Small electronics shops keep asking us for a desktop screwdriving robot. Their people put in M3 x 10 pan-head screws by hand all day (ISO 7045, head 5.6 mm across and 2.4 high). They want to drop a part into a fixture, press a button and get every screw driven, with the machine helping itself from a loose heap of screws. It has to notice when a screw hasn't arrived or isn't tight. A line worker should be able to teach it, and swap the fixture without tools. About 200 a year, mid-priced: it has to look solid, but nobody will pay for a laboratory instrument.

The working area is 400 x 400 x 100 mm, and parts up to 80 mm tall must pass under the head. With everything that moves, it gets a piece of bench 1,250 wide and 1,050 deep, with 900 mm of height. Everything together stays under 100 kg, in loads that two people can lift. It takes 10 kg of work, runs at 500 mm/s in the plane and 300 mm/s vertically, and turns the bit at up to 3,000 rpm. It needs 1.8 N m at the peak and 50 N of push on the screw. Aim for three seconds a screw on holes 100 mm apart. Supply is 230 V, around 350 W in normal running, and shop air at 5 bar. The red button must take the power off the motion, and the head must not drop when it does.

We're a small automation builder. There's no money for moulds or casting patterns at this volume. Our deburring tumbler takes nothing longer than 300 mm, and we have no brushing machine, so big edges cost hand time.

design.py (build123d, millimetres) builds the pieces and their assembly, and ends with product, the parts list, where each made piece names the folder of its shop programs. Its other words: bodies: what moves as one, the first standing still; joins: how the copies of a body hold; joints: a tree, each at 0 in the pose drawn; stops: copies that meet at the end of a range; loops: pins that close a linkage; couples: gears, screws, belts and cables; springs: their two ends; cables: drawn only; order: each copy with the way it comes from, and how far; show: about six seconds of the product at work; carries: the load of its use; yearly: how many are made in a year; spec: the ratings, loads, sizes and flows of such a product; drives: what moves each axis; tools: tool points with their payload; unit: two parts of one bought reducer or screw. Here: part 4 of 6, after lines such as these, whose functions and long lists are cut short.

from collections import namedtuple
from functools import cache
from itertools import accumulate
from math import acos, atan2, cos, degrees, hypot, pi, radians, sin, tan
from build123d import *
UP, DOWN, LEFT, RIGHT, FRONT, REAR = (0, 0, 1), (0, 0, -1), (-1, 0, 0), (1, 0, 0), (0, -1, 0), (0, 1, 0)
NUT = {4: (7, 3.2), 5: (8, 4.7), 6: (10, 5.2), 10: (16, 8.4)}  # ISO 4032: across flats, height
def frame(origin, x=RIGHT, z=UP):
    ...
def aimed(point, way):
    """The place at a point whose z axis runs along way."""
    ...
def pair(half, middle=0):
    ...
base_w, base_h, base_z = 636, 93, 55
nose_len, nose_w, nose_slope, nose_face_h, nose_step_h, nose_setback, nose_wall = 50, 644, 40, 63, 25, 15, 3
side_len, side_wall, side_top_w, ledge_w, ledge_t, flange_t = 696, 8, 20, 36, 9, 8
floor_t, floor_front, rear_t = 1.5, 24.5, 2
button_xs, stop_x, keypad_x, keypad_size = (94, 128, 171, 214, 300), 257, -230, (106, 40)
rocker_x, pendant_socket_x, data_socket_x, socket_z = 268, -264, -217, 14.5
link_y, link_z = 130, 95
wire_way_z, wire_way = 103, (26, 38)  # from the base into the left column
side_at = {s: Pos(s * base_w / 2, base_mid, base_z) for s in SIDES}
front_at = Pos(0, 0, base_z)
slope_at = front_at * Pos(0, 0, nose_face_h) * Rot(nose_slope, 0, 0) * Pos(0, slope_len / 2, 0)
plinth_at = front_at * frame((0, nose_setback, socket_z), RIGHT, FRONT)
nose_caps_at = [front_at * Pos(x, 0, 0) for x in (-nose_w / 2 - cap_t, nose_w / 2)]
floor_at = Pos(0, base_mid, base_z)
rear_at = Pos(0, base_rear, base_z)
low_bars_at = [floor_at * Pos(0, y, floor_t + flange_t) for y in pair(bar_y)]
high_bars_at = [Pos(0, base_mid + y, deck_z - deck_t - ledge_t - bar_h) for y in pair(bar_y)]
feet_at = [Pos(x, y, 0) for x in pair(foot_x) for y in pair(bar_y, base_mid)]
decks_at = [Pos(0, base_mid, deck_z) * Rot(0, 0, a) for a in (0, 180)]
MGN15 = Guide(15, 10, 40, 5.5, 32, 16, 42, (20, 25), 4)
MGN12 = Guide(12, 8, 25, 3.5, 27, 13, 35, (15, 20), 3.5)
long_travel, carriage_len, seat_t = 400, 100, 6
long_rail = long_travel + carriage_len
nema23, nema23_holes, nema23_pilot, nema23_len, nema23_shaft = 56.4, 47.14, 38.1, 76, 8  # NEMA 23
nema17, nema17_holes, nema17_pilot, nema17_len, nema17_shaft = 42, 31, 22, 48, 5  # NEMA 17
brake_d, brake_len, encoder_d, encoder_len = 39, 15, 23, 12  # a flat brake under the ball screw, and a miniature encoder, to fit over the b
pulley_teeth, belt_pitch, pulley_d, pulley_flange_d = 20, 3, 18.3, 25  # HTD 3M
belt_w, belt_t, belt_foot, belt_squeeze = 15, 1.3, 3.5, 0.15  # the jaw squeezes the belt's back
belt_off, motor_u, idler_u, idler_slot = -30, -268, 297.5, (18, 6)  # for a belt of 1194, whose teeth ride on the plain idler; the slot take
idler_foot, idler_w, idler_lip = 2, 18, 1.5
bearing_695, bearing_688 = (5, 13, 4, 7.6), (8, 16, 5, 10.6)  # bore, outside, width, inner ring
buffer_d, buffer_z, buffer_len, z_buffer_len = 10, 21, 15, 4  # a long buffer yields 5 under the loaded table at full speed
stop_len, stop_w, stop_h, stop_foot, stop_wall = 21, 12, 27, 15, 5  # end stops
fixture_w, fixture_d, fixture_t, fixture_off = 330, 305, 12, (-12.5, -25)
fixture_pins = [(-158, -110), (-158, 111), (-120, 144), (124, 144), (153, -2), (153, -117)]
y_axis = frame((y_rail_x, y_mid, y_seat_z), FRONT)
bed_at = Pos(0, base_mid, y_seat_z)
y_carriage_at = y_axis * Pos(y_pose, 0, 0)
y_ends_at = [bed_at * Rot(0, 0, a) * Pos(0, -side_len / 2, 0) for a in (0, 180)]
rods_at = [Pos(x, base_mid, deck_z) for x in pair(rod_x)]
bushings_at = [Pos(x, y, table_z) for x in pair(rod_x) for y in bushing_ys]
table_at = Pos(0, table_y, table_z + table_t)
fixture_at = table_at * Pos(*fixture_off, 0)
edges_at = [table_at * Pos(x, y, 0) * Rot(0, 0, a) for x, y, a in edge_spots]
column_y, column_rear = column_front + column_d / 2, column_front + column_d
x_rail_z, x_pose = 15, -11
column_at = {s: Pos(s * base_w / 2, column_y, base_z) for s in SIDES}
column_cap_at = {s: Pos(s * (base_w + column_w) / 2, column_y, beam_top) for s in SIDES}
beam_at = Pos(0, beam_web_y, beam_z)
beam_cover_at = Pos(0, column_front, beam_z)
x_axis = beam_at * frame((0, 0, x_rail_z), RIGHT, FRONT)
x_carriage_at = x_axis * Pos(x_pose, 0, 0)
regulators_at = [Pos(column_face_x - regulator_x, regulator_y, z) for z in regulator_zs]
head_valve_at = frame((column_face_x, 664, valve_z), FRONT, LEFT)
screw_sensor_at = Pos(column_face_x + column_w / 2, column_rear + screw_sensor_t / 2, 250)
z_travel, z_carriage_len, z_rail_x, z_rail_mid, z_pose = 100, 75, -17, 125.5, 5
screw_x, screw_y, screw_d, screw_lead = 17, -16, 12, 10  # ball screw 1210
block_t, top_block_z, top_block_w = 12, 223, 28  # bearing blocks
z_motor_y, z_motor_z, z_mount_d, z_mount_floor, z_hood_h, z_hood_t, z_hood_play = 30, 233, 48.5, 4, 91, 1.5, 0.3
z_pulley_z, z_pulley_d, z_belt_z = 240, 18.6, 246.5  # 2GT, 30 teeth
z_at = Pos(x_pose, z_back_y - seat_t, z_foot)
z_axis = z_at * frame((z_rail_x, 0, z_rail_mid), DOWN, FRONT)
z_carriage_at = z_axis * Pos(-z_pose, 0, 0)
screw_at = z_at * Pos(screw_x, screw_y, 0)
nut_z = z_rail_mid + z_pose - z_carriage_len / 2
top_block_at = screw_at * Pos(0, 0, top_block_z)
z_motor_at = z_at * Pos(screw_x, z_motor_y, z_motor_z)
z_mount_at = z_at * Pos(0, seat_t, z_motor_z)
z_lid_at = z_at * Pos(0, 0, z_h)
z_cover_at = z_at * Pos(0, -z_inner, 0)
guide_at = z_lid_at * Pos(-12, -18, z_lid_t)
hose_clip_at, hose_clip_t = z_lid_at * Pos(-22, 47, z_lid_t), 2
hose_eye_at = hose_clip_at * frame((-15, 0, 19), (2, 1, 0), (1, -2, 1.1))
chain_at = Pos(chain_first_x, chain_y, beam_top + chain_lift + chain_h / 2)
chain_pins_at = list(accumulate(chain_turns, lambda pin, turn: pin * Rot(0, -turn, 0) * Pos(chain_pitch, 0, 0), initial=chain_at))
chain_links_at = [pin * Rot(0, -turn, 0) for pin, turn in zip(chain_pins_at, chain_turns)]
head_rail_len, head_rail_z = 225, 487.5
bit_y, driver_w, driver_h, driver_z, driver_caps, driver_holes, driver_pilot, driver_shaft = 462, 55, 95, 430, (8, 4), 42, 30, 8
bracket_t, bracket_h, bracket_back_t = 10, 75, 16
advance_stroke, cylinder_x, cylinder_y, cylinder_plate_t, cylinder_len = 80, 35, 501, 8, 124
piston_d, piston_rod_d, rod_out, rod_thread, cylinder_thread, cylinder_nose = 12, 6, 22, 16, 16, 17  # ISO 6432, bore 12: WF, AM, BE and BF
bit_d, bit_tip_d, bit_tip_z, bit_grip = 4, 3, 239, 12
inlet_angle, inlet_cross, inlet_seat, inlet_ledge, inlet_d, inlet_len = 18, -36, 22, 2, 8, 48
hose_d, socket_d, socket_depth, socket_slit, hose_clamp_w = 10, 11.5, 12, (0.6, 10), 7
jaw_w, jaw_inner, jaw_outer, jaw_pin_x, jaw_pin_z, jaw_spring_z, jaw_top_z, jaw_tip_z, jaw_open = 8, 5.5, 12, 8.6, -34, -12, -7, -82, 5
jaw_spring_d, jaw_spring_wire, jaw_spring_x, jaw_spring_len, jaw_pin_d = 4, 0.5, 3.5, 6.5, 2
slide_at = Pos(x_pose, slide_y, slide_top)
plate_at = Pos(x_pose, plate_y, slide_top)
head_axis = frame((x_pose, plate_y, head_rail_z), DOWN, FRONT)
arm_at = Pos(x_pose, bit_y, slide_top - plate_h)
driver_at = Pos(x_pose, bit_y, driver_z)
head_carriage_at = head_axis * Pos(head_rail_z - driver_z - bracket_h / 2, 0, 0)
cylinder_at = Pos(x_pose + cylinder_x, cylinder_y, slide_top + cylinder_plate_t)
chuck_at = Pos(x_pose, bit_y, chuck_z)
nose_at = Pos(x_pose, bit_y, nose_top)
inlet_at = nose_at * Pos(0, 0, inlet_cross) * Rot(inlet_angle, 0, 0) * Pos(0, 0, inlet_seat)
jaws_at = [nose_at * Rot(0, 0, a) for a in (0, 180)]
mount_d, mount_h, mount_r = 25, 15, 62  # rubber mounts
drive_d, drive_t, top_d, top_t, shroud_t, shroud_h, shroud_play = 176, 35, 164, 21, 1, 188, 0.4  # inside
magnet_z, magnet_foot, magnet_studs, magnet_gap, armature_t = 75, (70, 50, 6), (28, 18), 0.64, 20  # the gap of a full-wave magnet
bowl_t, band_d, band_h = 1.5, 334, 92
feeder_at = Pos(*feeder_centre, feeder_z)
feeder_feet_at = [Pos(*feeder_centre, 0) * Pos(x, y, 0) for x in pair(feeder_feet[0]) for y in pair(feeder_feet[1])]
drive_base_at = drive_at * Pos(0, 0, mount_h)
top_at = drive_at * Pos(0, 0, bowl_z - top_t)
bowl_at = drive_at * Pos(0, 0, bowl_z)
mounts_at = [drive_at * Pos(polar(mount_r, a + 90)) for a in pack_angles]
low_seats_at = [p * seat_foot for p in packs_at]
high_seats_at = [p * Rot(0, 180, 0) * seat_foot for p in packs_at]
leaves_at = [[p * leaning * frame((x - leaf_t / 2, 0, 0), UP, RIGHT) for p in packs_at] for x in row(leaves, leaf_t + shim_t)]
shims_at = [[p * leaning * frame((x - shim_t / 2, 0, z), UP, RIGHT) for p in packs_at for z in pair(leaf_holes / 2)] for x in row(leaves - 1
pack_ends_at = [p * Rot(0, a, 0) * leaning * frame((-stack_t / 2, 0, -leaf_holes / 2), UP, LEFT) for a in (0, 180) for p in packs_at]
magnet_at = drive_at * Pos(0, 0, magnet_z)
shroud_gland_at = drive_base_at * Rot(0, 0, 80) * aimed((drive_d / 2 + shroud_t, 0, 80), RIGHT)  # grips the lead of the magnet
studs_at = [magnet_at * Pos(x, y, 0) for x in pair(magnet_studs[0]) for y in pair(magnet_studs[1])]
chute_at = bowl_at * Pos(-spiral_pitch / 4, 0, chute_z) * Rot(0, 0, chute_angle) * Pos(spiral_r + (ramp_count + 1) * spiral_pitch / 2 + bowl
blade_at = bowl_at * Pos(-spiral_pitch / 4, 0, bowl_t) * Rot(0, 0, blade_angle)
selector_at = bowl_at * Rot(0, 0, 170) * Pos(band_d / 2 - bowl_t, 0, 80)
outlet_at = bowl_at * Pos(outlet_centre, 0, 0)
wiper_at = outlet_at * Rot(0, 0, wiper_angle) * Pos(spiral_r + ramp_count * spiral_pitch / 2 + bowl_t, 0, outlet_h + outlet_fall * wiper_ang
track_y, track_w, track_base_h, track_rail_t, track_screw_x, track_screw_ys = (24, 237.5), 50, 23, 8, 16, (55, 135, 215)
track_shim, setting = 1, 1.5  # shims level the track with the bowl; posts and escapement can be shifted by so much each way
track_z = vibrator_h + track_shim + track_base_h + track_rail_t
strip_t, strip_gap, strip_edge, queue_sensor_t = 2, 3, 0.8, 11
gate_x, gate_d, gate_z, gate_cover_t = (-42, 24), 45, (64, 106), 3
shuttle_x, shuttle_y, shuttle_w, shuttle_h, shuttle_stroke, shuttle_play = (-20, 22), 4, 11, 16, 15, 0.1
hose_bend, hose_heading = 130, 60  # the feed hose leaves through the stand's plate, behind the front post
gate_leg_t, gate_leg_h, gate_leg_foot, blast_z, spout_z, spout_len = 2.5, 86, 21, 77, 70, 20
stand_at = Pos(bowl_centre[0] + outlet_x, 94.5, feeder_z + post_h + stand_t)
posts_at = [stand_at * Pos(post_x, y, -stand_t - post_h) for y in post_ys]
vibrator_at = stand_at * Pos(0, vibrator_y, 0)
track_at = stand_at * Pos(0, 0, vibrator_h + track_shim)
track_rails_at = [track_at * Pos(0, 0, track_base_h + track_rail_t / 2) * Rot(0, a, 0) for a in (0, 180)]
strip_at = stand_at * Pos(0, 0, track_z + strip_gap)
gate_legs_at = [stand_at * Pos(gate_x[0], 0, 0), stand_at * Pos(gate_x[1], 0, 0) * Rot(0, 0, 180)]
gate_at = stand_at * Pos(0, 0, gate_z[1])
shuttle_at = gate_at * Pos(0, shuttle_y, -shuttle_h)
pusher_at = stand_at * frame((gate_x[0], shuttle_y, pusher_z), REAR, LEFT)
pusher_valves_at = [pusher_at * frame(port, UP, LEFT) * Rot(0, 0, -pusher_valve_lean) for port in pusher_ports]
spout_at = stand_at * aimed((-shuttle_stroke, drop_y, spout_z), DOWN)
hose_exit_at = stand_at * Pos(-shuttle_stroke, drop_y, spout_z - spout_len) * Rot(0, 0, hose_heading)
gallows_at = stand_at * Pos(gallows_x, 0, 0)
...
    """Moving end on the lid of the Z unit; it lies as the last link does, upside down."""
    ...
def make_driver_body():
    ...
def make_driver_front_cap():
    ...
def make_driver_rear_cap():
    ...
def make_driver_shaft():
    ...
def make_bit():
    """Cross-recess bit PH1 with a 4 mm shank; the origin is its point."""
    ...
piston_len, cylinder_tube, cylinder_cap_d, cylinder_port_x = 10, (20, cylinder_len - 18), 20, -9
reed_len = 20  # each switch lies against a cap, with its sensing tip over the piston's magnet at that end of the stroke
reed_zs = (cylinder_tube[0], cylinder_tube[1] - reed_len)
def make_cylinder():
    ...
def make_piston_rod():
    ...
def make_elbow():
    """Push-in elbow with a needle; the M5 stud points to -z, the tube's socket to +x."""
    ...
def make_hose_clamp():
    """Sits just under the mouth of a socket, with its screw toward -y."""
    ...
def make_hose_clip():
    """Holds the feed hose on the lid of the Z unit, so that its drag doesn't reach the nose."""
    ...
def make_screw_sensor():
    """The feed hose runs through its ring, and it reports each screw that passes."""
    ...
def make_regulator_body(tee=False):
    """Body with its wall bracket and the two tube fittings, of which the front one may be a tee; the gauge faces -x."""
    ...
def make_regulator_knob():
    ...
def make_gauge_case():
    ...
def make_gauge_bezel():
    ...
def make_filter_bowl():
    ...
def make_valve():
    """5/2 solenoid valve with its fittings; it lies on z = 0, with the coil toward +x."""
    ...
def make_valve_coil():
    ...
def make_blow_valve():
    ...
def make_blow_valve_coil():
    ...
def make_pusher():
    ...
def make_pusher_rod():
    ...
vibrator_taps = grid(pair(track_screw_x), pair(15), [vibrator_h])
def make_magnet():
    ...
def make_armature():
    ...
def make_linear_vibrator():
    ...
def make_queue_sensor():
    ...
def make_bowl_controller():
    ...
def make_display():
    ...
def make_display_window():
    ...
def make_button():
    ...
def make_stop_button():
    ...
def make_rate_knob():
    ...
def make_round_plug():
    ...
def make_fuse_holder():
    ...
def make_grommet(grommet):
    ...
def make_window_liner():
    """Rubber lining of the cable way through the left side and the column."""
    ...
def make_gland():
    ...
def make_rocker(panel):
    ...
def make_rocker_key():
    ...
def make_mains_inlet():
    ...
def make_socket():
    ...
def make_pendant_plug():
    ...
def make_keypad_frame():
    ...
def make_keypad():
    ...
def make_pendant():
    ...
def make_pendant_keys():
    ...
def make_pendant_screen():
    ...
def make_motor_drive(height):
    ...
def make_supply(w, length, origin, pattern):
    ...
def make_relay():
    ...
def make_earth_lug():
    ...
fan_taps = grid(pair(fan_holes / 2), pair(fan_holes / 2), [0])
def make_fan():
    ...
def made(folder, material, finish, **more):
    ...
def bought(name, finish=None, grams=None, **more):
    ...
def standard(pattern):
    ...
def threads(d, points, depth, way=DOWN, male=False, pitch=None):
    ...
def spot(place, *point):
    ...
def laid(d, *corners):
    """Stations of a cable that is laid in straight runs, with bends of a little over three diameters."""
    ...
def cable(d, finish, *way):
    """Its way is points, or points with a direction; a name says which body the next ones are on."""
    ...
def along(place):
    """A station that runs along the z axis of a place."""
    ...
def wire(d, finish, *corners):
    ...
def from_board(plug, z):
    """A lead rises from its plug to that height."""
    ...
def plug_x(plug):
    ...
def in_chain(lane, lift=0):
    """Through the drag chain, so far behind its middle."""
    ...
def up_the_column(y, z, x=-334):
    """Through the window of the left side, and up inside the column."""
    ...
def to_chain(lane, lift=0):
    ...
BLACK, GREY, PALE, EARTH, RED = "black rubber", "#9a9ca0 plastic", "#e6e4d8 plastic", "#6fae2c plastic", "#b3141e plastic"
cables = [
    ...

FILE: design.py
    wire(4, GREY, *from_board("Stop", 92), (plug_x("Stop"), 110, 92), (stop_x - 40, 80, 80), spot(slope_at, stop_x, 0, -58), spot(slope_at, stop_x, 0, -30)),
    wire(4, GREY, *from_board("Relay", 106), (-40, 300, 106), (76, 370, 106), (76, 405, 106), (76, 405, 80.5)),
    wire(1.5, GREY, *from_board("Keypad", 100), (keypad_x, 70, 100), spot(slope_at, keypad_x, 0, -30), spot(slope_at, keypad_x, 0, 0)),
    *(wire(4, GREY, *from_board(plug, 96), (x, 110, 96), (x, 70, 69.5), (x, 24, 69.5)) for plug, x in (("Pendant", pendant_socket_x), ("Data", data_socket_x))),
    # Commands to the drives
    wire(4, GREY, *from_board("X drive", 112), (-222, 504, 112), (-222, 504, 78.5)),
    wire(4, GREY, *from_board("Z drive", 100), (-205, 384, 100), (-205, 384, 78.5)),
    wire(4, GREY, *from_board("Y drive", 112), (-130, 470, 112), (-80, 504, 112), (-80, 504, 78.5)),
    wire(4, GREY, *from_board("Spindle", 104), (-70, 384, 104), (-70, 384, 78.5)),
    wire(2.5, GREY, *from_board("Brake", 96), (-236, 384, 96), (-236, 384, 78.5)),
    wire(2.5, GREY, *from_board("Z ready", 104), (-228, 384, 104), (-228, 384, 78.5)),
    # Y axis
    wire(6, BLACK, (-110, 504, 78.5), (-110, 504, 102), (-110, 678, 102), (-46.2, 678, 102)),

    wire(3, GREY, *from_board("Y home", 104), (25, 360, 104), spot(bed_grommet.place, 0, 0, -36), spot(bed_grommet.place, 0, 0, 8.5), spot(y_sensor_at, -3.2, 0, 8.5)),
    # Up the left column: X axis, head valve and screw sensor
    wire(6, BLACK, (-250, 504, 78.5), (-250, 504, 106), (-278, 590, 98), *up_the_column(662.5, 93), (-334, 678, 300), (-334, 678, 502), (-296.2, 678, 502)),
    wire(3, GREY, *from_board("X home", 110), (-278, 560, 110), *up_the_column(652, 110, -327), (-334, 636, 300), (-334, 636, 534), (-300, 636, 534), (-286, 641.5, 538), spot(x_sensor_at, -3.2, 0, 8.5)),
    wire(3, GREY, *from_board("Head valve", 106), (-278, 590, 110), *up_the_column(647.5, 110, -327), (-327, 627, 208), (-327, 627, 228), (-353, 627, 228), (-353, 627, 251)),
    wire(3, GREY, *from_board("Screw sensor", 108), (-278, 600, 111), *up_the_column(665.5, 111, -329)[:2], (-330.5, 682, 150), spot(sensor_grommet.place, 0, 0, -18), spot(screw_sensor_at, 0, 0, -45), spot(screw_sensor_at, 0, 0, -20)),
    # Through the chain: driver, Z motor with brake, Z encoder, Z home sensor and reed switches
    cable(7, BLACK, *laid(7, (-100, 384, 78.5), (-100, 384, 116), (-150, 470, 116), (-278, 580, 99), *up_the_column(648.5, 93), *to_chain(-11.5)), *in_chain(-11.5),
          (-45, 656, 658), (-95, 620, 645), (-152, 590, 620), (-190, 555, 584), "slide", (-145, 490, 602), "driver", (-69, 456, 632), ((x_pose, bit_y, driver_z + driver_h + 40), DOWN)),
    cable(6, BLACK, *laid(6, (-252, 384, 78.5), (-252, 384, 102), (-278, 480, 102), *up_the_column(655.5, 93), *to_chain(-4.7)), *in_chain(-4.7), *laid(6, (0, 664.3, 661), (-26, 664.3, 661), (-30, 676, 610), (-30, 630, 610), (-15, 612, 610))),
    cable(4, BLACK, *laid(4, (-244, 384, 78.5), (-244, 384, 108), (-278, 500, 108), *up_the_column(663, 106, -327), *to_chain(0.6)), *in_chain(0.6),
          *laid(4, (0, 669.6, 661), (-36, 669.6, 661), (-36, 669.6, 606), (-36, 620, 606), (-36, 620, 576), spot(z_motor_at, -encoder_d / 2, 0, -54))),
    cable(3, GREY, *laid(3, *from_board("Z home", 114), (-278, 540, 110), *up_the_column(656, 110, -327), *to_chain(4.4, 2)), *in_chain(4.4, 2),
          *laid(3, (0, 673.4, 659), (-40, 673.4, 659), (-37.5, 664, 613), (-37.5, 632, 613), (-42, 612, 618), (-42, 581.5, 618), (-42, 581.5, 642), (-15, 581.5, 642), (-15, 581.5, 626.7))),
    cable(3, GREY, *laid(3, *from_board("Reeds", 118), (-278, 570, 110), *up_the_column(659.5, 110, -327), *to_chain(4.4, -2)), *in_chain(4.4, -2), (-8, 659, 670), (12, 622, 690), "slide", (36, 578, 708), (36, 546, 668), (spot(cylinder_at, 0, 12, reed_zs[0] + reed_len - 4), FRONT)),
    wire(2.5, GREY, spot(cylinder_at, 0, 9.5, reed_zs[0] + reed_len), spot(cylinder_at, 0, 9.5, reed_zs[1])),
    # Z brake: from the motor down the left corner of the Z housing, where the lead is taped
    cable(2.5, GREY, "carriage", *laid(2.5, (-15, 608, 600), (-44.7, 608, 600), (-44.7, 580.5, 600), (-44.7, 580.5, 389), spot(screw_at, -brake_d / 2, 0, -8))),
    # Pendant: the outside of its coiled lead
    wire(12, BLACK, spot(pendant_at, 0, -26, 11.5), (-280, -90, 159.5), (pendant_socket_x, -90, 69.5), spot(plinth_at, pendant_socket_x, 0, 47)),
    # Feeder: link to the robot, and the leads of its control box
    cable(6, GREY, *laid(6, *from_board("Feeder", 99), (-240, link_y, link_z), (-340, link_y, link_z)), (-395, 135, 88), ((-426, 165, 128), UP)),
    wire(3, GREY, (-438, 167, 140), (-462, 167, 140), (-462, 148, 160), (-488, 148, 160)),
    wire(4, GREY, (-433, 158, 128), (-433, 158, 70), (-500, 166, 70), (-580, 166, 70), (-600, 172, 53), (-600, 199, 53)),
    wire(5, GREY, (-687, 155, 116), (-687, 174, 116), (-652, 174, 116), (-652, 148, 116)),
    wire(5, GREY, (-646, 148, 116), (-646, 175, 116), (-646, 175, 53), (-646, 199, 53)),
    wire(2.5, EARTH, (-695, 155, 116), (-695, 178, 116), (-701, 178, 80), (-701, 178, 42.5)),
    wire(2.5, EARTH, (-699, 181, 42.5), (-699, 181, 53), (-675, 181, 53), (-675, 199, 53)),
    wire(2.5, EARTH, (-703, 181, 42.5), (-703, 181, 70), (-703, 300, 112), spot(hood_earth_at, 0, 10, -18), spot(hood_earth_at, 0, 10, 0)),
    wire(3, GREY, (-615, 147, 120), (-615, 170, 120), (-615, 170, 53), (-615, 199, 53)),
    wire(3, GREY, (-629, 204, 125), (-629, 204, 61.5)),
    wire(4, GREY, (-689, 198, 123), (-689, 198, 100), (-665, 204, 85), (-665, 204, 61.5)),
    cable(6, GREY, (spot(box_plug_at, 0, 0, 38), FRONT), (-632, 66, 85), (-690, 88, 47), (-730, 112, 44), (-744, 170, 43), (-742, 325, 43), (-695, 365, 43), (-570, 360, 43), (-505, 335, 120), ((-485, 247.5, 196), FRONT)),
    cable(6, BLACK, ((-681, 301, 80), REAR), ((-681, 350, 80), REAR), (-740, 420, 60), (-765, 520, 110), (-700, 615, 135), (-615, 625, 135), *((spot(shroud_gland_at, 0, 0, z), -Plane(shroud_gland_at).z_dir) for z in (20, -16)), (spot(magnet_at, 0, 27, 50), FRONT)),
    cable(4, BLACK, ((-577, 213, 84), RIGHT), ((-560, 211, 90), RIGHT), ((-527, 211, 90), RIGHT), (-512, 213, 112), (-540, 215, 165), (-538, 212, 300), (-505, 222, 358), (spot(queue_sensor_at, 0, 18, queue_sensor_t / 2), DOWN)),
    # Air
    cable(6, PALE, ((-371, 639, 173), FRONT), (-378, 604, 215), (-378, 600, 340), ((-371, 639, 392), REAR)),
    wire(6, PALE, (-371, 697, 392), (-371, 725, 392), (-352, 725, 232), (-352, 664, 232), (-352, 664, 257.5)),
    cable(4, PALE, ((-352, 655, 308.5), UP), (-351, 702, 375), (-362, 706, 510), (-338, 682, 570), *in_chain(8.3), (-17, 664, 672), (-10, 590, 672), "slide", (4, 520, 676), ((6, 501, 636), DOWN)),
    cable(4, PALE, ((-352, 673, 308.5), UP), (-351, 708, 370), (-362, 712, 512), (-338, 688, 574), *in_chain(12.7), (-22, 668, 676), (-14, 595, 684), "slide", ((6, 511.6, 718.4), (0, -1, 1))),
    cable(6, PALE, ((-371, 646, 157), DOWN), (-368, 590, 112), (-360, 300, 105), (-366, 215, 126), ((-399, 199.5, 130), LEFT)),
    wire(4, PALE, (-404.5, 199.5, 118), (-404.5, 199.5, 85), (-472, 184.5, 85), (-472, 184.5, 161), (-494.5, 184.5, 161)),
    cable(4, PALE, ((-545.5, 175.5, 161), LEFT), (-572, 140, 185), (-600, 76, 255), ((-566, 74.5, 297), RIGHT), along(pusher_valves_at[0] * aimed((15, 0, 9), LEFT))),
    cable(4, PALE, ((-545.5, 193.5, 161), LEFT), (-585, 150, 185), (-591, 86, 262), ((-568, 74.5, 290), RIGHT), along(pusher_valves_at[1] * aimed((15, 0, 9), LEFT))),
    cable(4, PALE, ((-399, 199.5, 158), RIGHT), (-382, 175, 152), (-410, 146, 143), (-520, 143, 143), (-570, 120, 178), (-572, 62, 232), (-538, 56, 268), ((-501.4, 63, 263.7), (2, 0, -1))),
    # Feed hose for M3 screws, polyurethane 10 x 6.5; no bend is tighter than a radius of 55
    cable(hose_d, PALE, (spot(spout_at, 0, 0, spout_len - socket_depth), DOWN), *(along(hose_exit_at * Pos(hose_bend, 0, 0) * Rot(0, -a, 0) * aimed((-hose_bend, 0, 0), DOWN)) for a in (0, 45, 90)),
          ((-412, 315, 108), (-0.15, 1, 0.3)), ((-440, 480, 165), (-0.1, 1, 0.4)), ((-432, 615, 228), (0.25, 1, 0.35)), *((spot(screw_sensor_at, x, 0, 0), RIGHT) for x in pair(9)),
          ((-215, 716, 232), RIGHT), ((-125, 716, 322), UP), ((-160, 716, 440), (-0.3, 0, 1)), ((-145, 714, 560), (0.5, -0.15, 1)),
          "carriage", along(hose_eye_at), "slide", ((8, 562, 696), (0.75, -1, -0.1)), ((44, 490, 660), (0.15, -1, -0.9)), ((28, 432, 560), (-0.3, -0.3, -1)), ((3, 421, 460), (-0.2, 0.05, -1)), *((spot(inlet_at, 0, 0, inlet_len - depth), -Plane(inlet_at).z_dir) for depth in (0, socket_depth))),
]

if __name__ == "__main__":
    cross_bar_piece = make_cross_bar()
    end_stop_piece = make_end_stop()
    nose_cap_piece = make_nose_cap()
    deck_piece = make_deck()
    y_end_plate_piece = make_y_end_plate()
    edge_block_piece = make_edge_block()
    locating_pin_piece = make_locating_pin()
    jaw_spring_piece = make_jaw_spring()
    spring_seat_piece = make_spring_seat()
    spring_leaf_piece = make_spring_leaf()
    spring_shim_piece = make_spring_shim()
    spring_clamp_piece = make_spring_clamp()
    post_piece = make_post()
    track_rail_piece = make_track_rail()
    strip_spacer_piece = make_strip_spacer()
    escapement_leg_piece = make_escapement_leg()
    assembly = Compound(children=[
        side_at[-1] * make_left_side(),  # Left side-1
        side_at[1] * make_right_side(),  # Right side-1
        *[place * cross_bar_piece for place in low_bars_at],  # Cross bar
        *screwed(low_bar_screws),  # Low bar screw
        *[place * cross_bar_piece for place in high_bars_at],  # Cross bar
        bed_at * make_y_bed(),  # Y bed-1
        *screwed(high_bar_screws),  # High bar screw
        bed_grommet.place * make_grommet(bed_grommet),  # Bed grommet-1
        y_axis * make_rail(MGN15, long_rail),  # Y rail-1
        *screwed(y_rail_screws),  # Y rail screw
        *[place * make_block(MGN15) for place in blocks_at(y_carriage_at, MGN15, carriage_len)],  # Y block
        *[place * end_stop_piece for place in y_stops_at],  # End stop
        *screwed(y_stop_screws),  # Y stop screw
        *[place * make_buffer(buffer_len) for place in y_stops_at],  # Buffer
        y_sensor_at * make_home_sensor(),  # Home sensor-1
        *screwed(y_sensor_screws),  # Y sensor screw
        motor_at(y_axis) * make_stepper(nema23, nema23_holes, nema23_pilot, nema23_len, nema23_shaft, True),  # Axis motor-1
        motor_at(y_axis) * make_rotor(nema23, nema23_len, nema23_shaft, 21),  # Axis rotor-1
        y_pulley_at * make_pulley(pulley_teeth, pulley_d, pulley_flange_d, nema23_shaft, 6, belt_w + 1, 1, 4),  # Axis pulley-1
        *screwed(y_pulley_screws),  # Y pulley screw
        *screwed(y_motor_screws),  # Y motor screw
        idler_at(y_axis, idler_foot) * make_idler_wheel(),  # Idler wheel-1
        idler_at(y_axis, idler_foot + idler_lip) * make_outer_ring(bearing_695),  # Idler bearing outer ring-1
        idler_at(y_axis, idler_foot + idler_lip) * make_inner_ring(bearing_695),  # Idler bearing inner ring-1
        idler_at(y_axis, idler_foot + idler_lip + bearing_695[2]) * make_idler_spacer(),  # Idler spacer-1
        idler_at(y_axis, idler_foot + idler_w - bearing_695[2]) * make_outer_ring(bearing_695),  # Idler bearing outer ring-2
        idler_at(y_axis, idler_foot + idler_w - bearing_695[2]) * make_inner_ring(bearing_695),  # Idler bearing inner ring-2
        idler_at(y_axis) * make_idler_foot(),  # Idler foot-1
        *screwed(y_axle_screws),  # Y idler screw
        idler_at(y_axis, -seat_t) * make_slot_nut(),  # Idler nut-1
        tension_block_at * make_tension_block(),  # Tension block-1
        *screwed(tension_block_screws),  # Tension block screw
        *screwed(y_pull_screws),  # Y tension screw
        y_carriage_at * make_y_carriage(),  # Y carriage-1
        y_axis * Pos(motor_u, belt_off, belt_foot) * make_belt(idler_u - motor_u, pulley_d, belt_t, belt_w),  # Axis belt-1
        belt_jaw_at(y_carriage_at) * make_belt_jaw(),  # Belt jaw-1
        *screwed(y_jaw_screws),  # Y jaw screw
        y_flag_at * make_home_flag(),  # Home flag-1
        *screwed(y_flag_screws),  # Y flag screw
        *screwed(y_block_screws),  # Y block screw
        front_at * make_front_panel(),  # Front panel-1
        *[slope_at * Pos(x, 0, 0) * make_button() for x in button_xs],  # Button
        *[slope_at * Pos(x, 0, -nose_wall - 2.5) * make_nut(12, 14, 2.5) for x in button_xs],  # Button nut
        slope_at * Pos(stop_x, 0, 0) * make_stop_button(),  # Stop button-1
        slope_at * Pos(stop_x, 0, -nose_wall - 3) * make_nut(16, 19, 3),  # Stop nut-1
        slope_at * Pos(keypad_x, 0, 0) * make_keypad_frame(),  # Keypad frame-1
        slope_at * Pos(keypad_x, 0, 0) * make_keypad(),  # Keypad-1
        plinth_at * Pos(rocker_x, 0, 0) * make_rocker(nose_wall),  # Mains switch-1
        plinth_at * Pos(rocker_x, 0, 0) * make_rocker_key(),  # Rocker-1
        *[plinth_at * Pos(x, 0, 0) * make_socket() for x in (pendant_socket_x, data_socket_x)],  # Socket
        *screwed(socket_screws),  # Socket screw
        *[place * nose_cap_piece for place in nose_caps_at],  # Nose cap
        *screwed(left_cap_screws),  # Left cap screw
        *screwed(right_cap_screws),  # Right cap screw
        rear_at * make_rear_panel(),  # Rear panel-1
        *[place * make_clinch_nut(4) for place in deck_nuts.places],  # Clinch nut M4
        *[place * make_clinch_nut(4) for place in floor_nuts.places],  # Clinch nut M4
        *[place * make_clinch_nut(3) for place in mains_inlet_nuts.places],  # Clinch nut M3
        mains_inlet_at * make_mains_inlet(),  # Mains inlet-1
        *screwed(mains_inlet_screws),  # Mains inlet screw
        fuse_at * make_fuse_holder(),  # Fuse holder-1
        fuse_at * Pos(0, 0, -rear_t - 3) * make_nut(12, 14, 3),  # Fuse nut-1
        fan_at * make_fan(),  # Fan-1
        *screwed(fan_screws),  # Fan screw
        *screwed(rear_earth_screws),  # Rear earth screw
        rear_earth_at * make_earth_lug(),  # Earth lug-1
        rear_earth_at * Pos(0, 0, -NUT[4][1]) * make_nut(4),  # Earth nut-1
        *screwed(rear_screws),  # Rear screw
        aimed((-base_w / 2, link_y, link_z), LEFT) * make_gland(),  # Gland-1
        aimed((side_wall - base_w / 2, link_y, link_z), RIGHT) * make_nut(12, 15, 3),  # Gland nut-1
        *[foot * Pos(0, 0, base_z + floor_t + flange_t - NUT[10][1]) * make_nut(10) for foot in feet_at],  # Foot nut
        *[place * make_foot(10, 90) for place in feet_at],  # Robot foot
        *[place * deck_piece for place in decks_at],  # Deck
        *screwed(deck_screws),  # Deck screw
        *[place * make_supported_rod() for place in rods_at],  # Supported rod
        *screwed(rod_screws),  # Rod screw
        *[place * make_bushing() for place in bushings_at],  # Bushing
        bed_at * make_y_cover(),  # Y cover-1
        *[place * y_end_plate_piece for place in y_ends_at],  # Y end plate
        *screwed(y_end_screws),  # Y end screw
        table_at * make_table(),  # Table-1
        *screwed(table_screws),  # Table screw
        *screwed(bushing_screws),  # Bushing screw
        *[place * edge_block_piece for place in edges_at],  # Edge block
        *screwed(edge_screws),  # Edge screw
        fixture_at * make_fixture(),  # Fixture-1
        *[fixture_at * Pos(x, y, fixture_t) * locating_pin_piece for x, y in fixture_pins],  # Locating pin
        beam_at * make_beam(),  # Beam-1
        x_axis * make_rail(MGN15, long_rail),  # X rail-1
        *screwed(x_rail_screws),  # X rail screw
        *[place * make_block(MGN15) for place in blocks_at(x_carriage_at, MGN15, carriage_len)],  # X block
        *[place * end_stop_piece for place in x_stops_at],  # End stop
        *screwed(x_stop_screws),  # X stop screw
        *[place * make_buffer(buffer_len) for place in x_stops_at],  # Buffer
        x_sensor_at * make_home_sensor(),  # Home sensor-2
        *screwed(x_sensor_screws),  # X sensor screw
        motor_at(x_axis) * make_stepper(nema23, nema23_holes, nema23_pilot, nema23_len, nema23_shaft, True),  # Axis motor-2
        motor_at(x_axis) * make_rotor(nema23, nema23_len, nema23_shaft, 21),  # Axis rotor-2
        x_pulley_at * make_pulley(pulley_teeth, pulley_d, pulley_flange_d, nema23_shaft, 6, belt_w + 1, 1, 4),  # Axis pulley-2
        *screwed(x_pulley_screws),  # X pulley screw
        *screwed(x_motor_screws),  # X motor screw
        idler_at(x_axis, idler_foot) * make_idler_wheel(),  # Idler wheel-2
        idler_at(x_axis, idler_foot + idler_lip) * make_outer_ring(bearing_695),  # Idler bearing outer ring-3
        idler_at(x_axis, idler_foot + idler_lip) * make_inner_ring(bearing_695),  # Idler bearing inner ring-3
        idler_at(x_axis, idler_foot + idler_lip + bearing_695[2]) * make_idler_spacer(),  # Idler spacer-2
        idler_at(x_axis, idler_foot + idler_w - bearing_695[2]) * make_outer_ring(bearing_695),  # Idler bearing outer ring-4
        idler_at(x_axis, idler_foot + idler_w - bearing_695[2]) * make_inner_ring(bearing_695),  # Idler bearing inner ring-4
        idler_at(x_axis) * make_idler_foot(),  # Idler foot-2
        *screwed(x_axle_screws),  # X idler screw
        idler_at(x_axis, -seat_t) * make_slot_nut(),  # Idler nut-2
        x_carriage_at * make_x_carriage(),  # X carriage-1
        x_axis * Pos(motor_u, belt_off, belt_foot) * make_belt(idler_u - motor_u, pulley_d, belt_t, belt_w),  # Axis belt-2
        belt_jaw_at(x_carriage_at) * make_belt_jaw(),  # Belt jaw-2
        *screwed(x_jaw_screws),  # X jaw screw
        x_flag_at * make_home_flag(),  # Home flag-2
        *screwed(x_flag_screws),  # X flag screw
        *screwed(x_block_screws),  # X block screw
        *pinned(beam_dowels[-1]),  # Beam dowel
        *pinned(beam_dowels[1]),  # Beam dowel
        column_at[-1] * make_left_column(),  # Left column-1
        *screwed(beam_screws[-1]),  # Left beam screw
        column_at[1] * make_right_column(),  # Right column-1
        *screwed(beam_screws[1]),  # Right beam screw
        *screwed(x_pull_screws),  # X tension screw
        *screwed(column_screws[-1]),  # Left column screw
        *screwed(column_screws[1]),  # Right column screw
        *pinned(column_dowels[-1]),  # Column dowel
        *pinned(column_dowels[1]),  # Column dowel
        column_grommet.place * make_grommet(column_grommet),  # Column grommet-1
        valve_grommet.place * make_grommet(valve_grommet),  # Valve grommet-1
        Pos(side_wall - base_w / 2, column_y, wire_way_z) * make_window_liner(),  # Window liner-1
        column_cap_at[-1] * make_left_column_cap(),  # Left column cap-1
        column_cap_at[1] * make_right_column_cap(),  # Right column cap-1
        *screwed(column_cap_screws),  # Column cap screw
        beam_cover_at * make_beam_cover(),  # Beam cover-1
        *screwed(beam_cover_screws),  # Beam cover screw
        z_at * make_z_housing(),  # Z housing-1
        *screwed(housing_screws),  # Z housing screw
        *[grommet.place * make_grommet(grommet) for grommet in (housing_grommet, brake_grommet)],  # Housing grommet
        z_axis * make_rail(MGN12, z_rail_len),  # Z rail-1
        *screwed(z_rail_screws),  # Z rail screw
        *[place * make_block(MGN12) for place in blocks_at(z_carriage_at, MGN12, z_carriage_len)],  # Z block
        *[place * end_stop_piece for place in z_stops_at],  # End stop
        *screwed(z_stop_screws),  # Z stop screw
        *[place * make_buffer(z_buffer_len) for place in z_stops_at],  # Z buffer
        z_sensor_at * make_home_sensor(),  # Home sensor-3
        *screwed(z_sensor_screws),  # Z sensor screw
        z_carriage_at * make_z_carriage(),  # Z carriage-1
        z_flag_at * make_home_flag(),  # Home flag-3
        *screwed(z_flag_screws),  # Z flag screw
        screw_at * make_ball_screw(),  # Ball screw-1
        screw_at * Pos(0, 0, nut_z) * make_ball_nut(),  # Ball nut-1
        *screwed(nut_screws),  # Ball nut screw
        *screwed(z_block_screws),  # Z block screw
        top_block_at * make_top_bearing_block(),  # Top bearing block-1
        top_block_at * make_flanged_ring(),  # Top bearing outer ring-1
        top_block_at * make_inner_ring(bearing_688),  # Top bearing inner ring-1
        top_block_at * Pos(0, 0, bearing_688[2]) * make_ring(8, 10.5, block_t - 2 * bearing_688[2]),  # Screw spacer-1
        top_block_at * aimed((0, 0, block_t), DOWN) * make_flanged_ring(),  # Top bearing outer ring-2
        top_block_at * aimed((0, 0, block_t), DOWN) * make_inner_ring(bearing_688),  # Top bearing inner ring-2
        *screwed(top_block_screws),  # Top block screw
        top_block_at * Pos(0, 0, block_t) * make_ring(8, 10.5, 0.5),  # Screw shim-1
        top_block_at * Pos(0, 0, block_t + 0.5) * make_nut(8, 13, 4),  # Screw locknut-1
        screw_at * Pos(0, 0, block_t - bearing_688[2]) * make_outer_ring(bearing_688),  # Foot bearing outer ring-1
        screw_at * Pos(0, 0, block_t - bearing_688[2]) * make_inner_ring(bearing_688),  # Foot bearing inner ring-1
        z_at * make_foot_bearing_block(),  # Foot bearing block-1
        *screwed(foot_block_screws),  # Foot block screw
        screw_at * make_brake(),  # Z brake-1
        brake_hub_at * make_brake_hub(),  # Brake hub-1
        *screwed(brake_screws),  # Brake screw
        *screwed(brake_hub_screws),  # Brake hub screw
        z_pulleys_at[0] * make_pulley(30, z_pulley_d, 23, nema17_shaft, 5.5, 6.6, 0.7, 3),  # Z pulley-1
        *screwed(z_screw_pulley_screws),  # Z screw pulley screw
        z_mount_at * make_z_motor_mount(),  # Z motor mount-1
        z_motor_at * make_z_motor(),  # Z motor-1
        z_motor_at * make_rotor(nema17, nema17_len, nema17_shaft, 20),  # Z rotor-1
        *screwed(z_motor_screws),  # Z motor screw
        z_pulleys_at[1] * make_pulley(30, z_pulley_d, 23, nema17_shaft, 5.5, 6.6, 0.7, 3),  # Z pulley-2
        *screwed(z_motor_pulley_screws),  # Z motor pulley screw
        *screwed(z_mount_screws),  # Z mount screw
        screw_at * Pos(0, 0, z_belt_z) * Rot(0, 0, 90) * make_belt(z_motor_y - screw_y, z_pulley_d, 0.7, 6),  # Z belt-1
        z_mount_at * make_z_motor_hood(),  # Z motor hood-1
        *screwed(z_hood_screws),  # Z hood screw
        hood_grommet.place * make_grommet(hood_grommet),  # Hood grommet-1
        z_lid_at * make_z_lid(),  # Z lid-1
        *[place * make_clinch_nut(3) for place in z_cover_nuts.places],  # Clinch nut M3
        *[place * make_clinch_nut(3) for place in guide_nuts.places],  # Clinch nut M3
        *[place * make_clinch_nut(3) for place in chain_nuts.places],  # Clinch nut M3
        *screwed(z_lid_screws),  # Z lid screw
        z_cover_at * make_z_cover(),  # Z cover-1
        *screwed(z_cover_screws),  # Z cover screw
        guide_at * make_hose_guide(),  # Hose guide-1
        *screwed(guide_screws),  # Hose guide screw
        hose_clip_at * make_hose_clip(),  # Hose clip-1
        *screwed(hose_clip_screws),  # Hose clip screw
        chain_at * make_chain_lower_run(),  # Chain lower run-1
        *screwed(chain_foot_screws),  # Chain foot screw
        *[place * make_chain_link() for place in chain_links_at],  # Chain link
        chain_pins_at[-1] * make_chain_end(),  # Chain end-1
        *screwed(chain_head_screws),  # Chain head screw
        slide_at * make_slide_plate(),  # Slide plate-1
        plate_at * make_head_plate(),  # Head plate-1
        *screwed(plate_screws),  # Head plate screw
        head_axis * make_rail(MGN12, head_rail_len),  # Head rail-1
        *screwed(head_rail_screws),  # Head rail screw
        *[place * make_block(MGN12) for place in blocks_at(head_carriage_at, MGN12, z_carriage_len)],  # Head block
        driver_at * make_driver_carriage(),  # Driver carriage-1
        *screwed(head_block_screws),  # Head block screw
        *pinned(flange_dowels),  # Driver flange dowel
        driver_at * make_driver_flange(),  # Driver flange-1

        *screwed(flange_screws),  # Driver flange screw
        driver_at * make_driver_body(),  # Driver body-1
        driver_at * make_driver_front_cap(),  # Driver front cap-1
        driver_at * make_driver_rear_cap(),  # Driver rear cap-1
        driver_at * make_driver_shaft(),  # Driver shaft-1
        *screwed(driver_screws),  # Driver screw
        chuck_at * make_bit_chuck(),  # Bit chuck-1
        Pos(x_pose, bit_y, bit_tip_z) * make_bit(),  # Bit-1
        *screwed(chuck_screws),  # Chuck screw
        cylinder_at * make_cylinder_plate(),  # Cylinder plate-1
        cylinder_at * make_cylinder(),  # Cylinder-1
        cylinder_at * make_piston_rod(),  # Piston rod-1
        cylinder_at * Pos(0, 0, -cylinder_plate_t - 8) * make_nut(cylinder_thread, 24, 8),  # Cylinder nut-1
        driver_at * Pos(cylinder_x, cylinder_y - bit_y, bracket_h) * make_nut(piston_rod_d, 10, 3),  # Rod nut-1
        *[cylinder_at * frame((cylinder_port_x, 0, z), way, LEFT) * make_elbow() for z, way in ((10, UP), (cylinder_len - 6, (0, 1, -1)))],  # Flow valve
        *screwed(cylinder_plate_screws),  # Cylinder plate screw
        nose_at * make_nose(),  # Nose-1
        inlet_at * make_inlet_tube(),  # Inlet tube-1
        inlet_at * Pos(0, 0, inlet_len) * make_hose_clamp(),  # Hose clamp-1
        *[jaw * aimed((jaw_spring_x, 0, jaw_spring_z), RIGHT) * jaw_spring_piece for jaw in jaws_at],  # Jaw spring
        jaws_at[0] * make_jaw(),  # Jaw-1
        jaws_at[1] * make_jaw(),  # Jaw-2
        *[jaw * aimed((jaw_pin_x, -6, jaw_pin_z), REAR) * make_pin(jaw_pin_d + 0.06, 12) for jaw in jaws_at],  # Jaw pin
        *pinned(arm_dowels),  # Nose arm dowel
        arm_at * make_nose_arm(),  # Nose arm-1
        *screwed(nose_screws),  # Nose screw
        *screwed(arm_screws),  # Nose arm screw
        *screwed(slide_screws),  # Slide screw
        regulators_at[0] * make_regulator_body(),  # Regulator body-1
        regulators_at[0] * make_regulator_knob(),  # Regulator knob-1
        regulators_at[0] * make_gauge_case(),  # Regulator gauge-1
        regulators_at[0] * make_gauge_bezel(),  # Regulator bezel-1
        regulators_at[1] * make_regulator_body(tee=True),  # Filter body-1
        regulators_at[1] * make_regulator_knob(),  # Filter knob-1
        regulators_at[1] * make_gauge_case(),  # Filter gauge-1
        regulators_at[1] * make_gauge_bezel(),  # Filter bezel-1
        regulators_at[1] * make_filter_bowl(),  # Filter bowl-1
        *screwed(regulator_screws),  # Regulator screw
        head_valve_at * make_valve(),  # Valve-1
        head_valve_at * make_valve_coil(),  # Valve coil-1
        *screwed(head_valve_screws),  # Head valve screw
        screw_sensor_at * make_screw_sensor(),  # Screw sensor-1
        *screwed(screw_sensor_screws),  # Screw sensor screw
        sensor_grommet.place * make_grommet(sensor_grommet),  # Sensor grommet-1
        floor_at * make_floor(),  # Floor-1
        *[place * make_clinch_nut(3) for place in drive_nuts.places],  # Clinch nut M3
        *[place * make_clinch_nut(3) for place in relay_nuts.places],  # Clinch nut M3
        *[place * make_clinch_nut(4) for place in earth_nuts.places],  # Clinch nut M4
        *[screw * Pos(0, 0, -board_t - standoff_h) * make_ring(3, 4.2, standoff_h) for screw in board_screws.places],  # Standoff
        board_at * make_controller_board(),  # Controller board-1
        *screwed(board_screws),  # Board screw
        *[place * make_motor_drive(34) for place in stepper_drives_at],  # Stepper drive
        spindle_drive_at * make_motor_drive(42),  # Spindle drive-1
        *screwed(drive_screws),  # Drive screw
        relay_at * make_relay(),  # Stop relay-1
        *screwed(relay_screws),  # Relay screw
        supply_48_at * make_supply(115, 215, supply_48_at, supply_48_screws),  # Motor supply-1
        *screwed(supply_48_screws),  # Motor supply screw
        supply_24_at * make_supply(97, 99, supply_24_at, supply_24_screws),  # Logic supply-1
        *screwed(supply_24_screws),  # Logic supply screw
        earth_at * make_earth_lug(),  # Earth lug-2
        *screwed(earth_screws),  # Earth screw
        side_earth_at * make_earth_lug(),  # Earth lug-3
        *screwed(side_earth_screws),  # Side earth screw
        front_earth_at * make_earth_lug(),  # Earth lug-4
        *screwed(front_earth_screws),  # Front earth screw
        *screwed(floor_screws),  # Floor screw
        pendant_at * make_pendant(),  # Pendant-1
        pendant_at * make_pendant_keys(),  # Pendant keys-1
        pendant_at * make_pendant_screen(),  # Pendant screen-1
        plinth_at * Pos(pendant_socket_x, 0, 0) * make_pendant_plug(),  # Pendant plug-1
        feeder_at * make_feeder_plate(),  # Feeder plate-1
        *[place * make_foot(8, 67) for place in feeder_feet_at],  # Feeder foot
        box_at * make_box_tray(),  # Box tray-1
        box_at * Pos(0, 0, box_t) * make_bowl_controller(),  # Bowl controller-1
        *screwed(controller_screws),  # Bowl controller screw
        box_earth_at * make_earth_lug(),  # Earth lug-5
        *screwed(box_earth_screws),  # Box earth screw
        *[box_at * aimed((box_w / 2, y, z), RIGHT) * make_gland() for y, z in box_glands],  # Gland
        *[box_at * aimed((box_w / 2 - box_t, y, z), LEFT) * make_nut(12, 15, 3) for y, z in box_glands],  # Gland nut
        box_at * make_box_hood(),  # Box hood-1
        *screwed(hood_earth_screws),  # Hood earth screw
        hood_earth_at * make_earth_lug(),  # Earth lug-6
        hood_earth_at * Pos(0, 0, -NUT[4][1]) * make_nut(4),  # Earth nut-2
        *[place * make_clinch_nut(3) for place in box_inlet_nuts.places],  # Clinch nut M3
        box_at * aimed((-50, box_d / 2, 40), REAR) * make_gland(),  # Gland-4
        box_at * aimed((-50, box_d / 2 - box_t, 40), FRONT) * make_nut(12, 15, 3),  # Gland nut-4
        box_inlet_at * make_mains_inlet(),  # Mains inlet-2
        *screwed(box_inlet_screws),  # Box inlet screw
        box_switch_at * Rot(0, 0, 90) * make_rocker(box_t),  # Feeder switch-1
        box_switch_at * Rot(0, 0, 90) * make_rocker_key(),  # Rocker-2
        box_plug_at * make_round_plug(),  # Round plug-1
        box_plug_at * Pos(0, 0, -box_t - 2.5) * make_nut(12, 14, 2.5),  # Plug nut-1
        box_top_at * Pos(*display_xy, 0) * make_display(),  # Display-1
        box_top_at * Pos(*display_xy, 0) * make_display_window(),  # Display window-1
        box_top_at * Pos(*knob_xy, 0) * make_rate_knob(),  # Rate knob-1
        box_top_at * Pos(*knob_xy, -box_t - 2) * make_nut(8, 11, 2),  # Knob nut-1
        *screwed(box_screws),  # Box screw
        drive_base_at * make_drive_base(),  # Drive base-1
        *[place * make_rubber_mount() for place in mounts_at],  # Rubber mount
        *[place * make_stud(6, 50) for place in jack_studs.places],  # Jack stud
        *[stud * Pos(0, 0, mount_h + drive_t - magnet_z) * make_nut(6) for stud in studs_at],  # Jack nut
        *[stud * Pos(0, 0, -NUT[6][1]) * make_nut(6) for stud in studs_at],  # Jack nut
        magnet_at * make_magnet(),  # Magnet-1
        *[stud * Pos(0, 0, magnet_foot[2]) * make_nut(6) for stud in studs_at],  # Jack nut
        *[place * spring_seat_piece for place in low_seats_at],  # Spring seat
        *screwed(low_seat_screws),  # Low seat screw
        top_at * make_top_plate(),  # Top plate-1
        *pinned(bowl_dowels),  # Bowl dowel
        *[place * spring_seat_piece for place in high_seats_at],  # Spring seat
        *screwed(high_seat_screws),  # High seat screw
        magnet_at * make_armature(),  # Armature-1
        *screwed(armature_screws),  # Armature screw
        *[place * spring_leaf_piece for place in leaves_at[0]],  # Spring leaf
        *[place * spring_shim_piece for place in shims_at[0]],  # Spring shim
        *[place * spring_leaf_piece for place in leaves_at[1]],  # Spring leaf
        *[place * spring_shim_piece for place in shims_at[1]],  # Spring shim
        *[place * spring_leaf_piece for place in leaves_at[2]],  # Spring leaf
        *[place * spring_clamp_piece for place in pack_ends_at],  # Spring clamp
        *screwed(pack_screws),  # Pack screw
        *screwed(mount_screws),  # Mount screw
        drive_base_at * make_drive_shroud(),  # Drive shroud-1
        *screwed(shroud_screws),  # Shroud screw
        shroud_gland_at * aimed((0, 0, -shroud_t - 0.45), DOWN) * make_nut(12, 15, 3),  # Shroud nut-1
        shroud_gland_at * make_gland(),  # Gland-5
        bowl_at * make_bowl_floor(),  # Bowl floor-1
        bowl_at * Pos(0, 0, bowl_t) * make_bowl_hub(),  # Bowl hub-1
        bowl_at * Pos(0, 0, bowl_t) * make_bowl_cone(),  # Bowl cone-1
        bowl_at * Pos(turn_centre(0), 0, 0) * make_bowl_wall_a(),  # Bowl wall a-1
        bowl_at * Pos(turn_centre(1), 0, 0) * make_bowl_wall_b(),  # Bowl wall b-1
        bowl_at * Pos(turn_centre(2), 0, 0) * make_bowl_wall_c(),  # Bowl wall c-1
        ramp_at(0) * make_bowl_ramp_a(),  # Bowl ramp a-1
        bowl_at * Pos(turn_centre(3), 0, 0) * make_bowl_wall_d(),  # Bowl wall d-1
        ramp_at(1) * make_bowl_ramp_b(),  # Bowl ramp b-1
        bowl_at * Pos(turn_centre(4), 0, 0) * make_bowl_wall_e(),  # Bowl wall e-1
        ramp_at(2) * make_bowl_ramp_c(),  # Bowl ramp c-1
        bowl_at * Pos(turn_centre(5), 0, 0) * make_bowl_wall_f(),  # Bowl wall f-1
        ramp_at(3) * make_bowl_ramp_d(),  # Bowl ramp d-1
        bowl_at * Pos(turn_centre(6), 0, 0) * make_bowl_wall_g(),  # Bowl wall g-1
        ramp_at(4) * make_bowl_ramp_e(),  # Bowl ramp e-1
        bowl_at * Pos(turn_centre(7), 0, 0) * make_bowl_wall_h(),  # Bowl wall h-1
        ramp_at(5) * make_bowl_ramp_f(),  # Bowl ramp f-1
        bowl_at * Pos(turn_centre(8), 0, 0) * make_bowl_wall_i(),  # Bowl wall i-1
        ramp_at(6) * make_bowl_ramp_g(),  # Bowl ramp g-1
        outlet_at * make_inner_outlet_rail(),  # Inner outlet rail-1
        outlet_at * make_outer_outlet_rail(),  # Outer outlet rail-1
        apron_at * make_apron(),  # Apron-1
        wiper_at * make_wiper(),  # Wiper-1
        blade_at * make_return_blade(),  # Return blade-1
        bowl_at * make_bowl_band(),  # Bowl band-1
        chute_at * make_chute(),  # Chute-1
        selector_at * make_selector(),  # Selector-1
        *screwed(bowl_screws),  # Bowl screw
        stand_at * make_stand_plate(),  # Stand plate-1
        *[place * post_piece for place in posts_at],  # Post
        *screwed(post_top_screws),  # Post top screw
        gate_valve_at * make_valve(),  # Valve-2
        gate_valve_at * make_valve_coil(),  # Valve coil-2
        *screwed(gate_valve_screws),  # Escapement valve screw
        blow_valve_at * make_blow_valve(),  # Blow valve-1
        blow_valve_at * make_blow_valve_coil(),  # Blow valve coil-1
        *screwed(blow_valve_screws),  # Blow valve screw
        vibrator_at * make_linear_vibrator(),  # Linear vibrator-1
        *screwed(vibrator_screws),  # Vibrator screw
        *[vibrator_at * Pos(tap) * make_ring(4.3, 9, track_shim) for tap in vibrator_taps],  # Track shim
        track_at * make_track_base(),  # Track base-1
        *screwed(track_base_screws),  # Track base screw
        *[place * track_rail_piece for place in track_rails_at],  # Track rail
        *screwed(left_rail_screws),  # Left rail screw
        *[stand_at * Pos(track_screw_x, y, track_z) * strip_spacer_piece for y in track_screw_ys],  # Strip spacer
        strip_at * make_hold_down_strip(),  # Hold-down strip-1
        *screwed(right_rail_screws),  # Right rail screw
        *[place * escapement_leg_piece for place in gate_legs_at],  # Escapement leg
        *screwed(gate_foot_screws),  # Escapement foot screw
        gate_at * make_escapement_housing(),  # Escapement housing-1
        spout_at * make_spout(),  # Spout-1
        spout_at * Pos(0, 0, spout_len) * Rot(0, 0, 180) * make_hose_clamp(),  # Hose clamp-2
        stand_at * frame((-shuttle_stroke, -gate_d / 2, blast_z), (-1, 0, 0.5), FRONT) * make_elbow(),  # Blast elbow-1
        shuttle_at * make_shuttle(),  # Shuttle-1
        pusher_at * Pos(0, 0, gate_x[0] - shuttle_x[0]) * make_nut(4),  # Shuttle nut-1
        pusher_at * make_pusher(),  # Pusher-1
        pusher_at * make_pusher_rod(),  # Pusher rod-1
        *screwed(pusher_screws),  # Pusher screw
        *[place * make_elbow() for place in pusher_valves_at],  # Pusher flow valve
        gate_at * make_escapement_cover(),  # Escapement cover-1
        *screwed(gate_cover_screws),  # Escapement cover screw
        *screwed(gate_side_screws),  # Escapement side screw
        gallows_at * make_sensor_bracket(),  # Sensor bracket-1
        *screwed(gallows_screws),  # Sensor bracket screw
        queue_sensor_at * make_queue_sensor(),  # Queue sensor-1
        *screwed(queue_sensor_screws),  # Queue sensor screw
        *[screw * Pos(0, 0, -3) * make_ring(6.4, 17, 3) for screw in post_foot_screws.places],  # Post washer
        *screwed(post_foot_screws),  # Post foot screw
    ])

product = {
    "name": "Desktop automatic screwdriving machine with bowl feeder",
    "yearly": 200,
    "pieces": {
        "Left side": made("left_side", "aluminium 6063-T6", "#d9dbe2 paint"),
        "Right side": made("right_side", "aluminium 6063-T6", "#d9dbe2 paint"),
        "Cross bar": made("cross_bar", "aluminium 6063-T6", "aluminium"),
        "Low bar screw": standard(low_bar_screws),
        "Y bed": made("y_bed", "aluminium 6063-T6", "#d9dbe2 paint"),
        "High bar screw": standard(high_bar_screws),
        "Bed grommet": bought("rubber grommet for a 14 mm hole", "black rubber", 1, material="rubber"),
        "Y rail": bought("MGN15 linear guide, rail 500 long with two MGN15C blocks", "steel", 530),
        "Y rail screw": standard(y_rail_screws),
        "Y block": bought("MGN15 linear guide, rail 500 long with two MGN15C blocks", "steel", 59, threads=threads(3, block_holes(MGN15), MGN15.depth)),
        "End stop": made("end_stop", "aluminium 6061-T6", "aluminium"),
        "Y stop screw": standard(y_stop_screws),
        "Buffer": bought("polyurethane buffer 10 x 15, 90 Shore A, with M4 stud", "black rubber", 2.5, material="rubber", threads=threads(4, [(0, 0, buffer_z)], stop_wall, RIGHT, male=True)),
        "Home sensor": bought("slotted optical sensor 24 V NPN", "black plastic", 4),
        "Y sensor screw": standard(y_sensor_screws),
        "Axis motor": bought("NEMA 23 stepper motor 2 N m 3 A", "#222222 paint", 800),
        "Axis rotor": bought("NEMA 23 stepper motor 2 N m 3 A", "steel", 250),
        "Axis pulley": bought("toothed pulley HTD 3M, 20 teeth, bore 8", "aluminium", 14, threads=threads(4, [(0, -8.5, 3)], 4.5, REAR)),
        "Y pulley screw": standard(y_pulley_screws),
        "Y motor screw": standard(y_motor_screws),
        "Idler wheel": made("idler_wheel", "aluminium 6061-T6", "aluminium"),
        "Idler bearing outer ring": bought("BEARING 695"),
        "Idler bearing inner ring": bought("BEARING 695"),
        "Idler spacer": made("idler_spacer", "free-cutting steel 11SMnPb30", "blackened steel"),
        "Idler foot": made("idler_foot", "free-cutting steel 11SMnPb30", "blackened steel"),
        "Y idler screw": standard(y_axle_screws),
        "Idler nut": bought("T-slot nut DIN 508, M5 for a slot of 6", "blackened steel", 4, threads=threads(5, [(0, 0, 4)], 8)),
        "Tension block": made("tension_block", "aluminium 6061-T6", "aluminium"),
        "Tension block screw": standard(tension_block_screws),
        "Y tension screw": standard(y_pull_screws),
        "Y carriage": made("y_carriage", "aluminium 6061-T6", "aluminium"),
        "Axis belt": bought("toothed belt HTD 3M, 15 wide, steel cords, 1194 long", "black rubber", 45, material="rubber"),
        "Belt jaw": made("belt_jaw", "aluminium 6061-T6", "aluminium"),
        "Y jaw screw": standard(y_jaw_screws),
        "Home flag": made("home_flag", "stainless steel 304", "stainless steel"),
        "Y flag screw": standard(y_flag_screws),
        "Y block screw": standard(y_block_screws),
        "Front panel": made("front_panel", "aluminium 6063-T6", "#d9dbe2 paint"),
        "Button": bought("metal push button 12 mm, 24 V", "chrome", 9, threads=threads(12, [(0, 0, 0)], 12, male=True, pitch=0.75)),
        "Button nut": bought("panel nut M12x0.75", "steel", 1.1, threads=threads(12, [(0, 0, 2.5)], 2.5, pitch=0.75)),
        "Stop button": bought("emergency stop button 16 mm, latching, two NC contacts", "#c8182c plastic", 18, threads=threads(16, [(0, 0, 0)], 12, male=True, pitch=1)),
        "Stop nut": bought("panel nut M16x1", "steel", 2.6, threads=threads(16, [(0, 0, 3)], 3, pitch=1)),
        "Keypad frame": bought("self-adhesive membrane keypad, 12 keys", "#22242e plastic", 6),
        "Keypad": bought("self-adhesive membrane keypad, 12 keys", "#e4e6f2 plastic", 4),
        "Mains switch": bought("rocker switch KCD1, two-pole, 250 V 6 A", "black plastic", 4, material="PA6"),
        "Rocker": bought("rocker switch KCD1, two-pole, 250 V 6 A", "#b3141e plastic", 1),
        "Socket": bought("D-sub socket DE-9", "#303030 plastic", 6),
        "Socket screw": standard(socket_screws),
        "Nose cap": made("nose_cap", "aluminium 5052-H32", "#8d9098 paint"),
        "Left cap screw": standard(left_cap_screws),
        "Right cap screw": standard(right_cap_screws),
        "Rear panel": made("rear_panel", "steel DC01", "#d9dbe2 paint"),
        "Clinch nut M4": bought("CLINCH M4"),
        "Clinch nut M3": bought("CLINCH M3"),
        "Mains inlet": bought("IEC 60320 C14 inlet 250 V", "black plastic", 12),
        "Mains inlet screw": standard(mains_inlet_screws),
        "Fuse holder": bought("panel fuse holder 250 V with a slow 4 A fuse", "black plastic", 9, threads=threads(12, [(0, 0, 0)], 12, male=True, pitch=1)),
        "Fuse nut": bought("panel nut M12x1", "steel", 1.3, threads=threads(12, [(0, 0, 3)], 3, pitch=1)),
        "Fan": bought("fan 60 x 15, 24 V 2 W", "black plastic", 35, threads=threads(4, fan_taps, fan_t)),
        "Fan screw": standard(fan_screws),
        "Rear earth screw": standard(rear_earth_screws),
        "Earth lug": bought("toothed ring terminal M4 for the protective earth", "brass", 1),
        "Earth nut": bought("ISO4032 M4"),
        "Rear screw": standard(rear_screws),
        "Gland": bought("cable gland M12", "#b8b8b8 plastic", 5, threads=threads(12, [(0, 0, 0)], 14, male=True, pitch=1.5)),
        "Gland nut": bought("panel nut M12x1.5", "steel", 1.9, threads=threads(12, [(0, 0, 3)], 3, pitch=1.5)),
        "Foot nut": bought("ISO4032 M10"),
        "Robot foot": bought("levelling foot 44 mm with M10 stud", "black rubber", 90, material="steel", threads=threads(10, [(0, 0, 90)], 60, male=True)),
        "Deck": made("deck", "aluminium 5052-H32", "#c9cbd8 paint"),
        "Deck screw": standard(deck_screws),
        "Supported rod": bought("SBR12 supported rod, 770 long, with two open ball bushings", "steel", 1150),
        "Rod screw": standard(rod_screws),
        "Bushing": bought("SBR12 supported rod, 770 long, with two open ball bushings", "aluminium", 100, threads=threads(5, bushing_taps, 10)),
        "Y cover": made("y_cover", "aluminium 6063-T6", "#d9dbe2 paint"),
        "Y end plate": made("y_end_plate", "aluminium 5052-H32", "aluminium"),
        "Y end screw": standard(y_end_screws),
        "Table": made("table", "phenolic laminate", "#c8641e plastic"),
        "Table screw": standard(table_screws),
        "Bushing screw": standard(bushing_screws),
        "Edge block": made("edge_block", "phenolic laminate", "#d0683a plastic"),
        "Edge screw": standard(edge_screws),
        "Fixture": made("fixture", "aluminium 6061-T6", "#9298a0 anodised aluminium"),
        "Locating pin": made("locating_pin", "stainless steel 303", "stainless steel"),
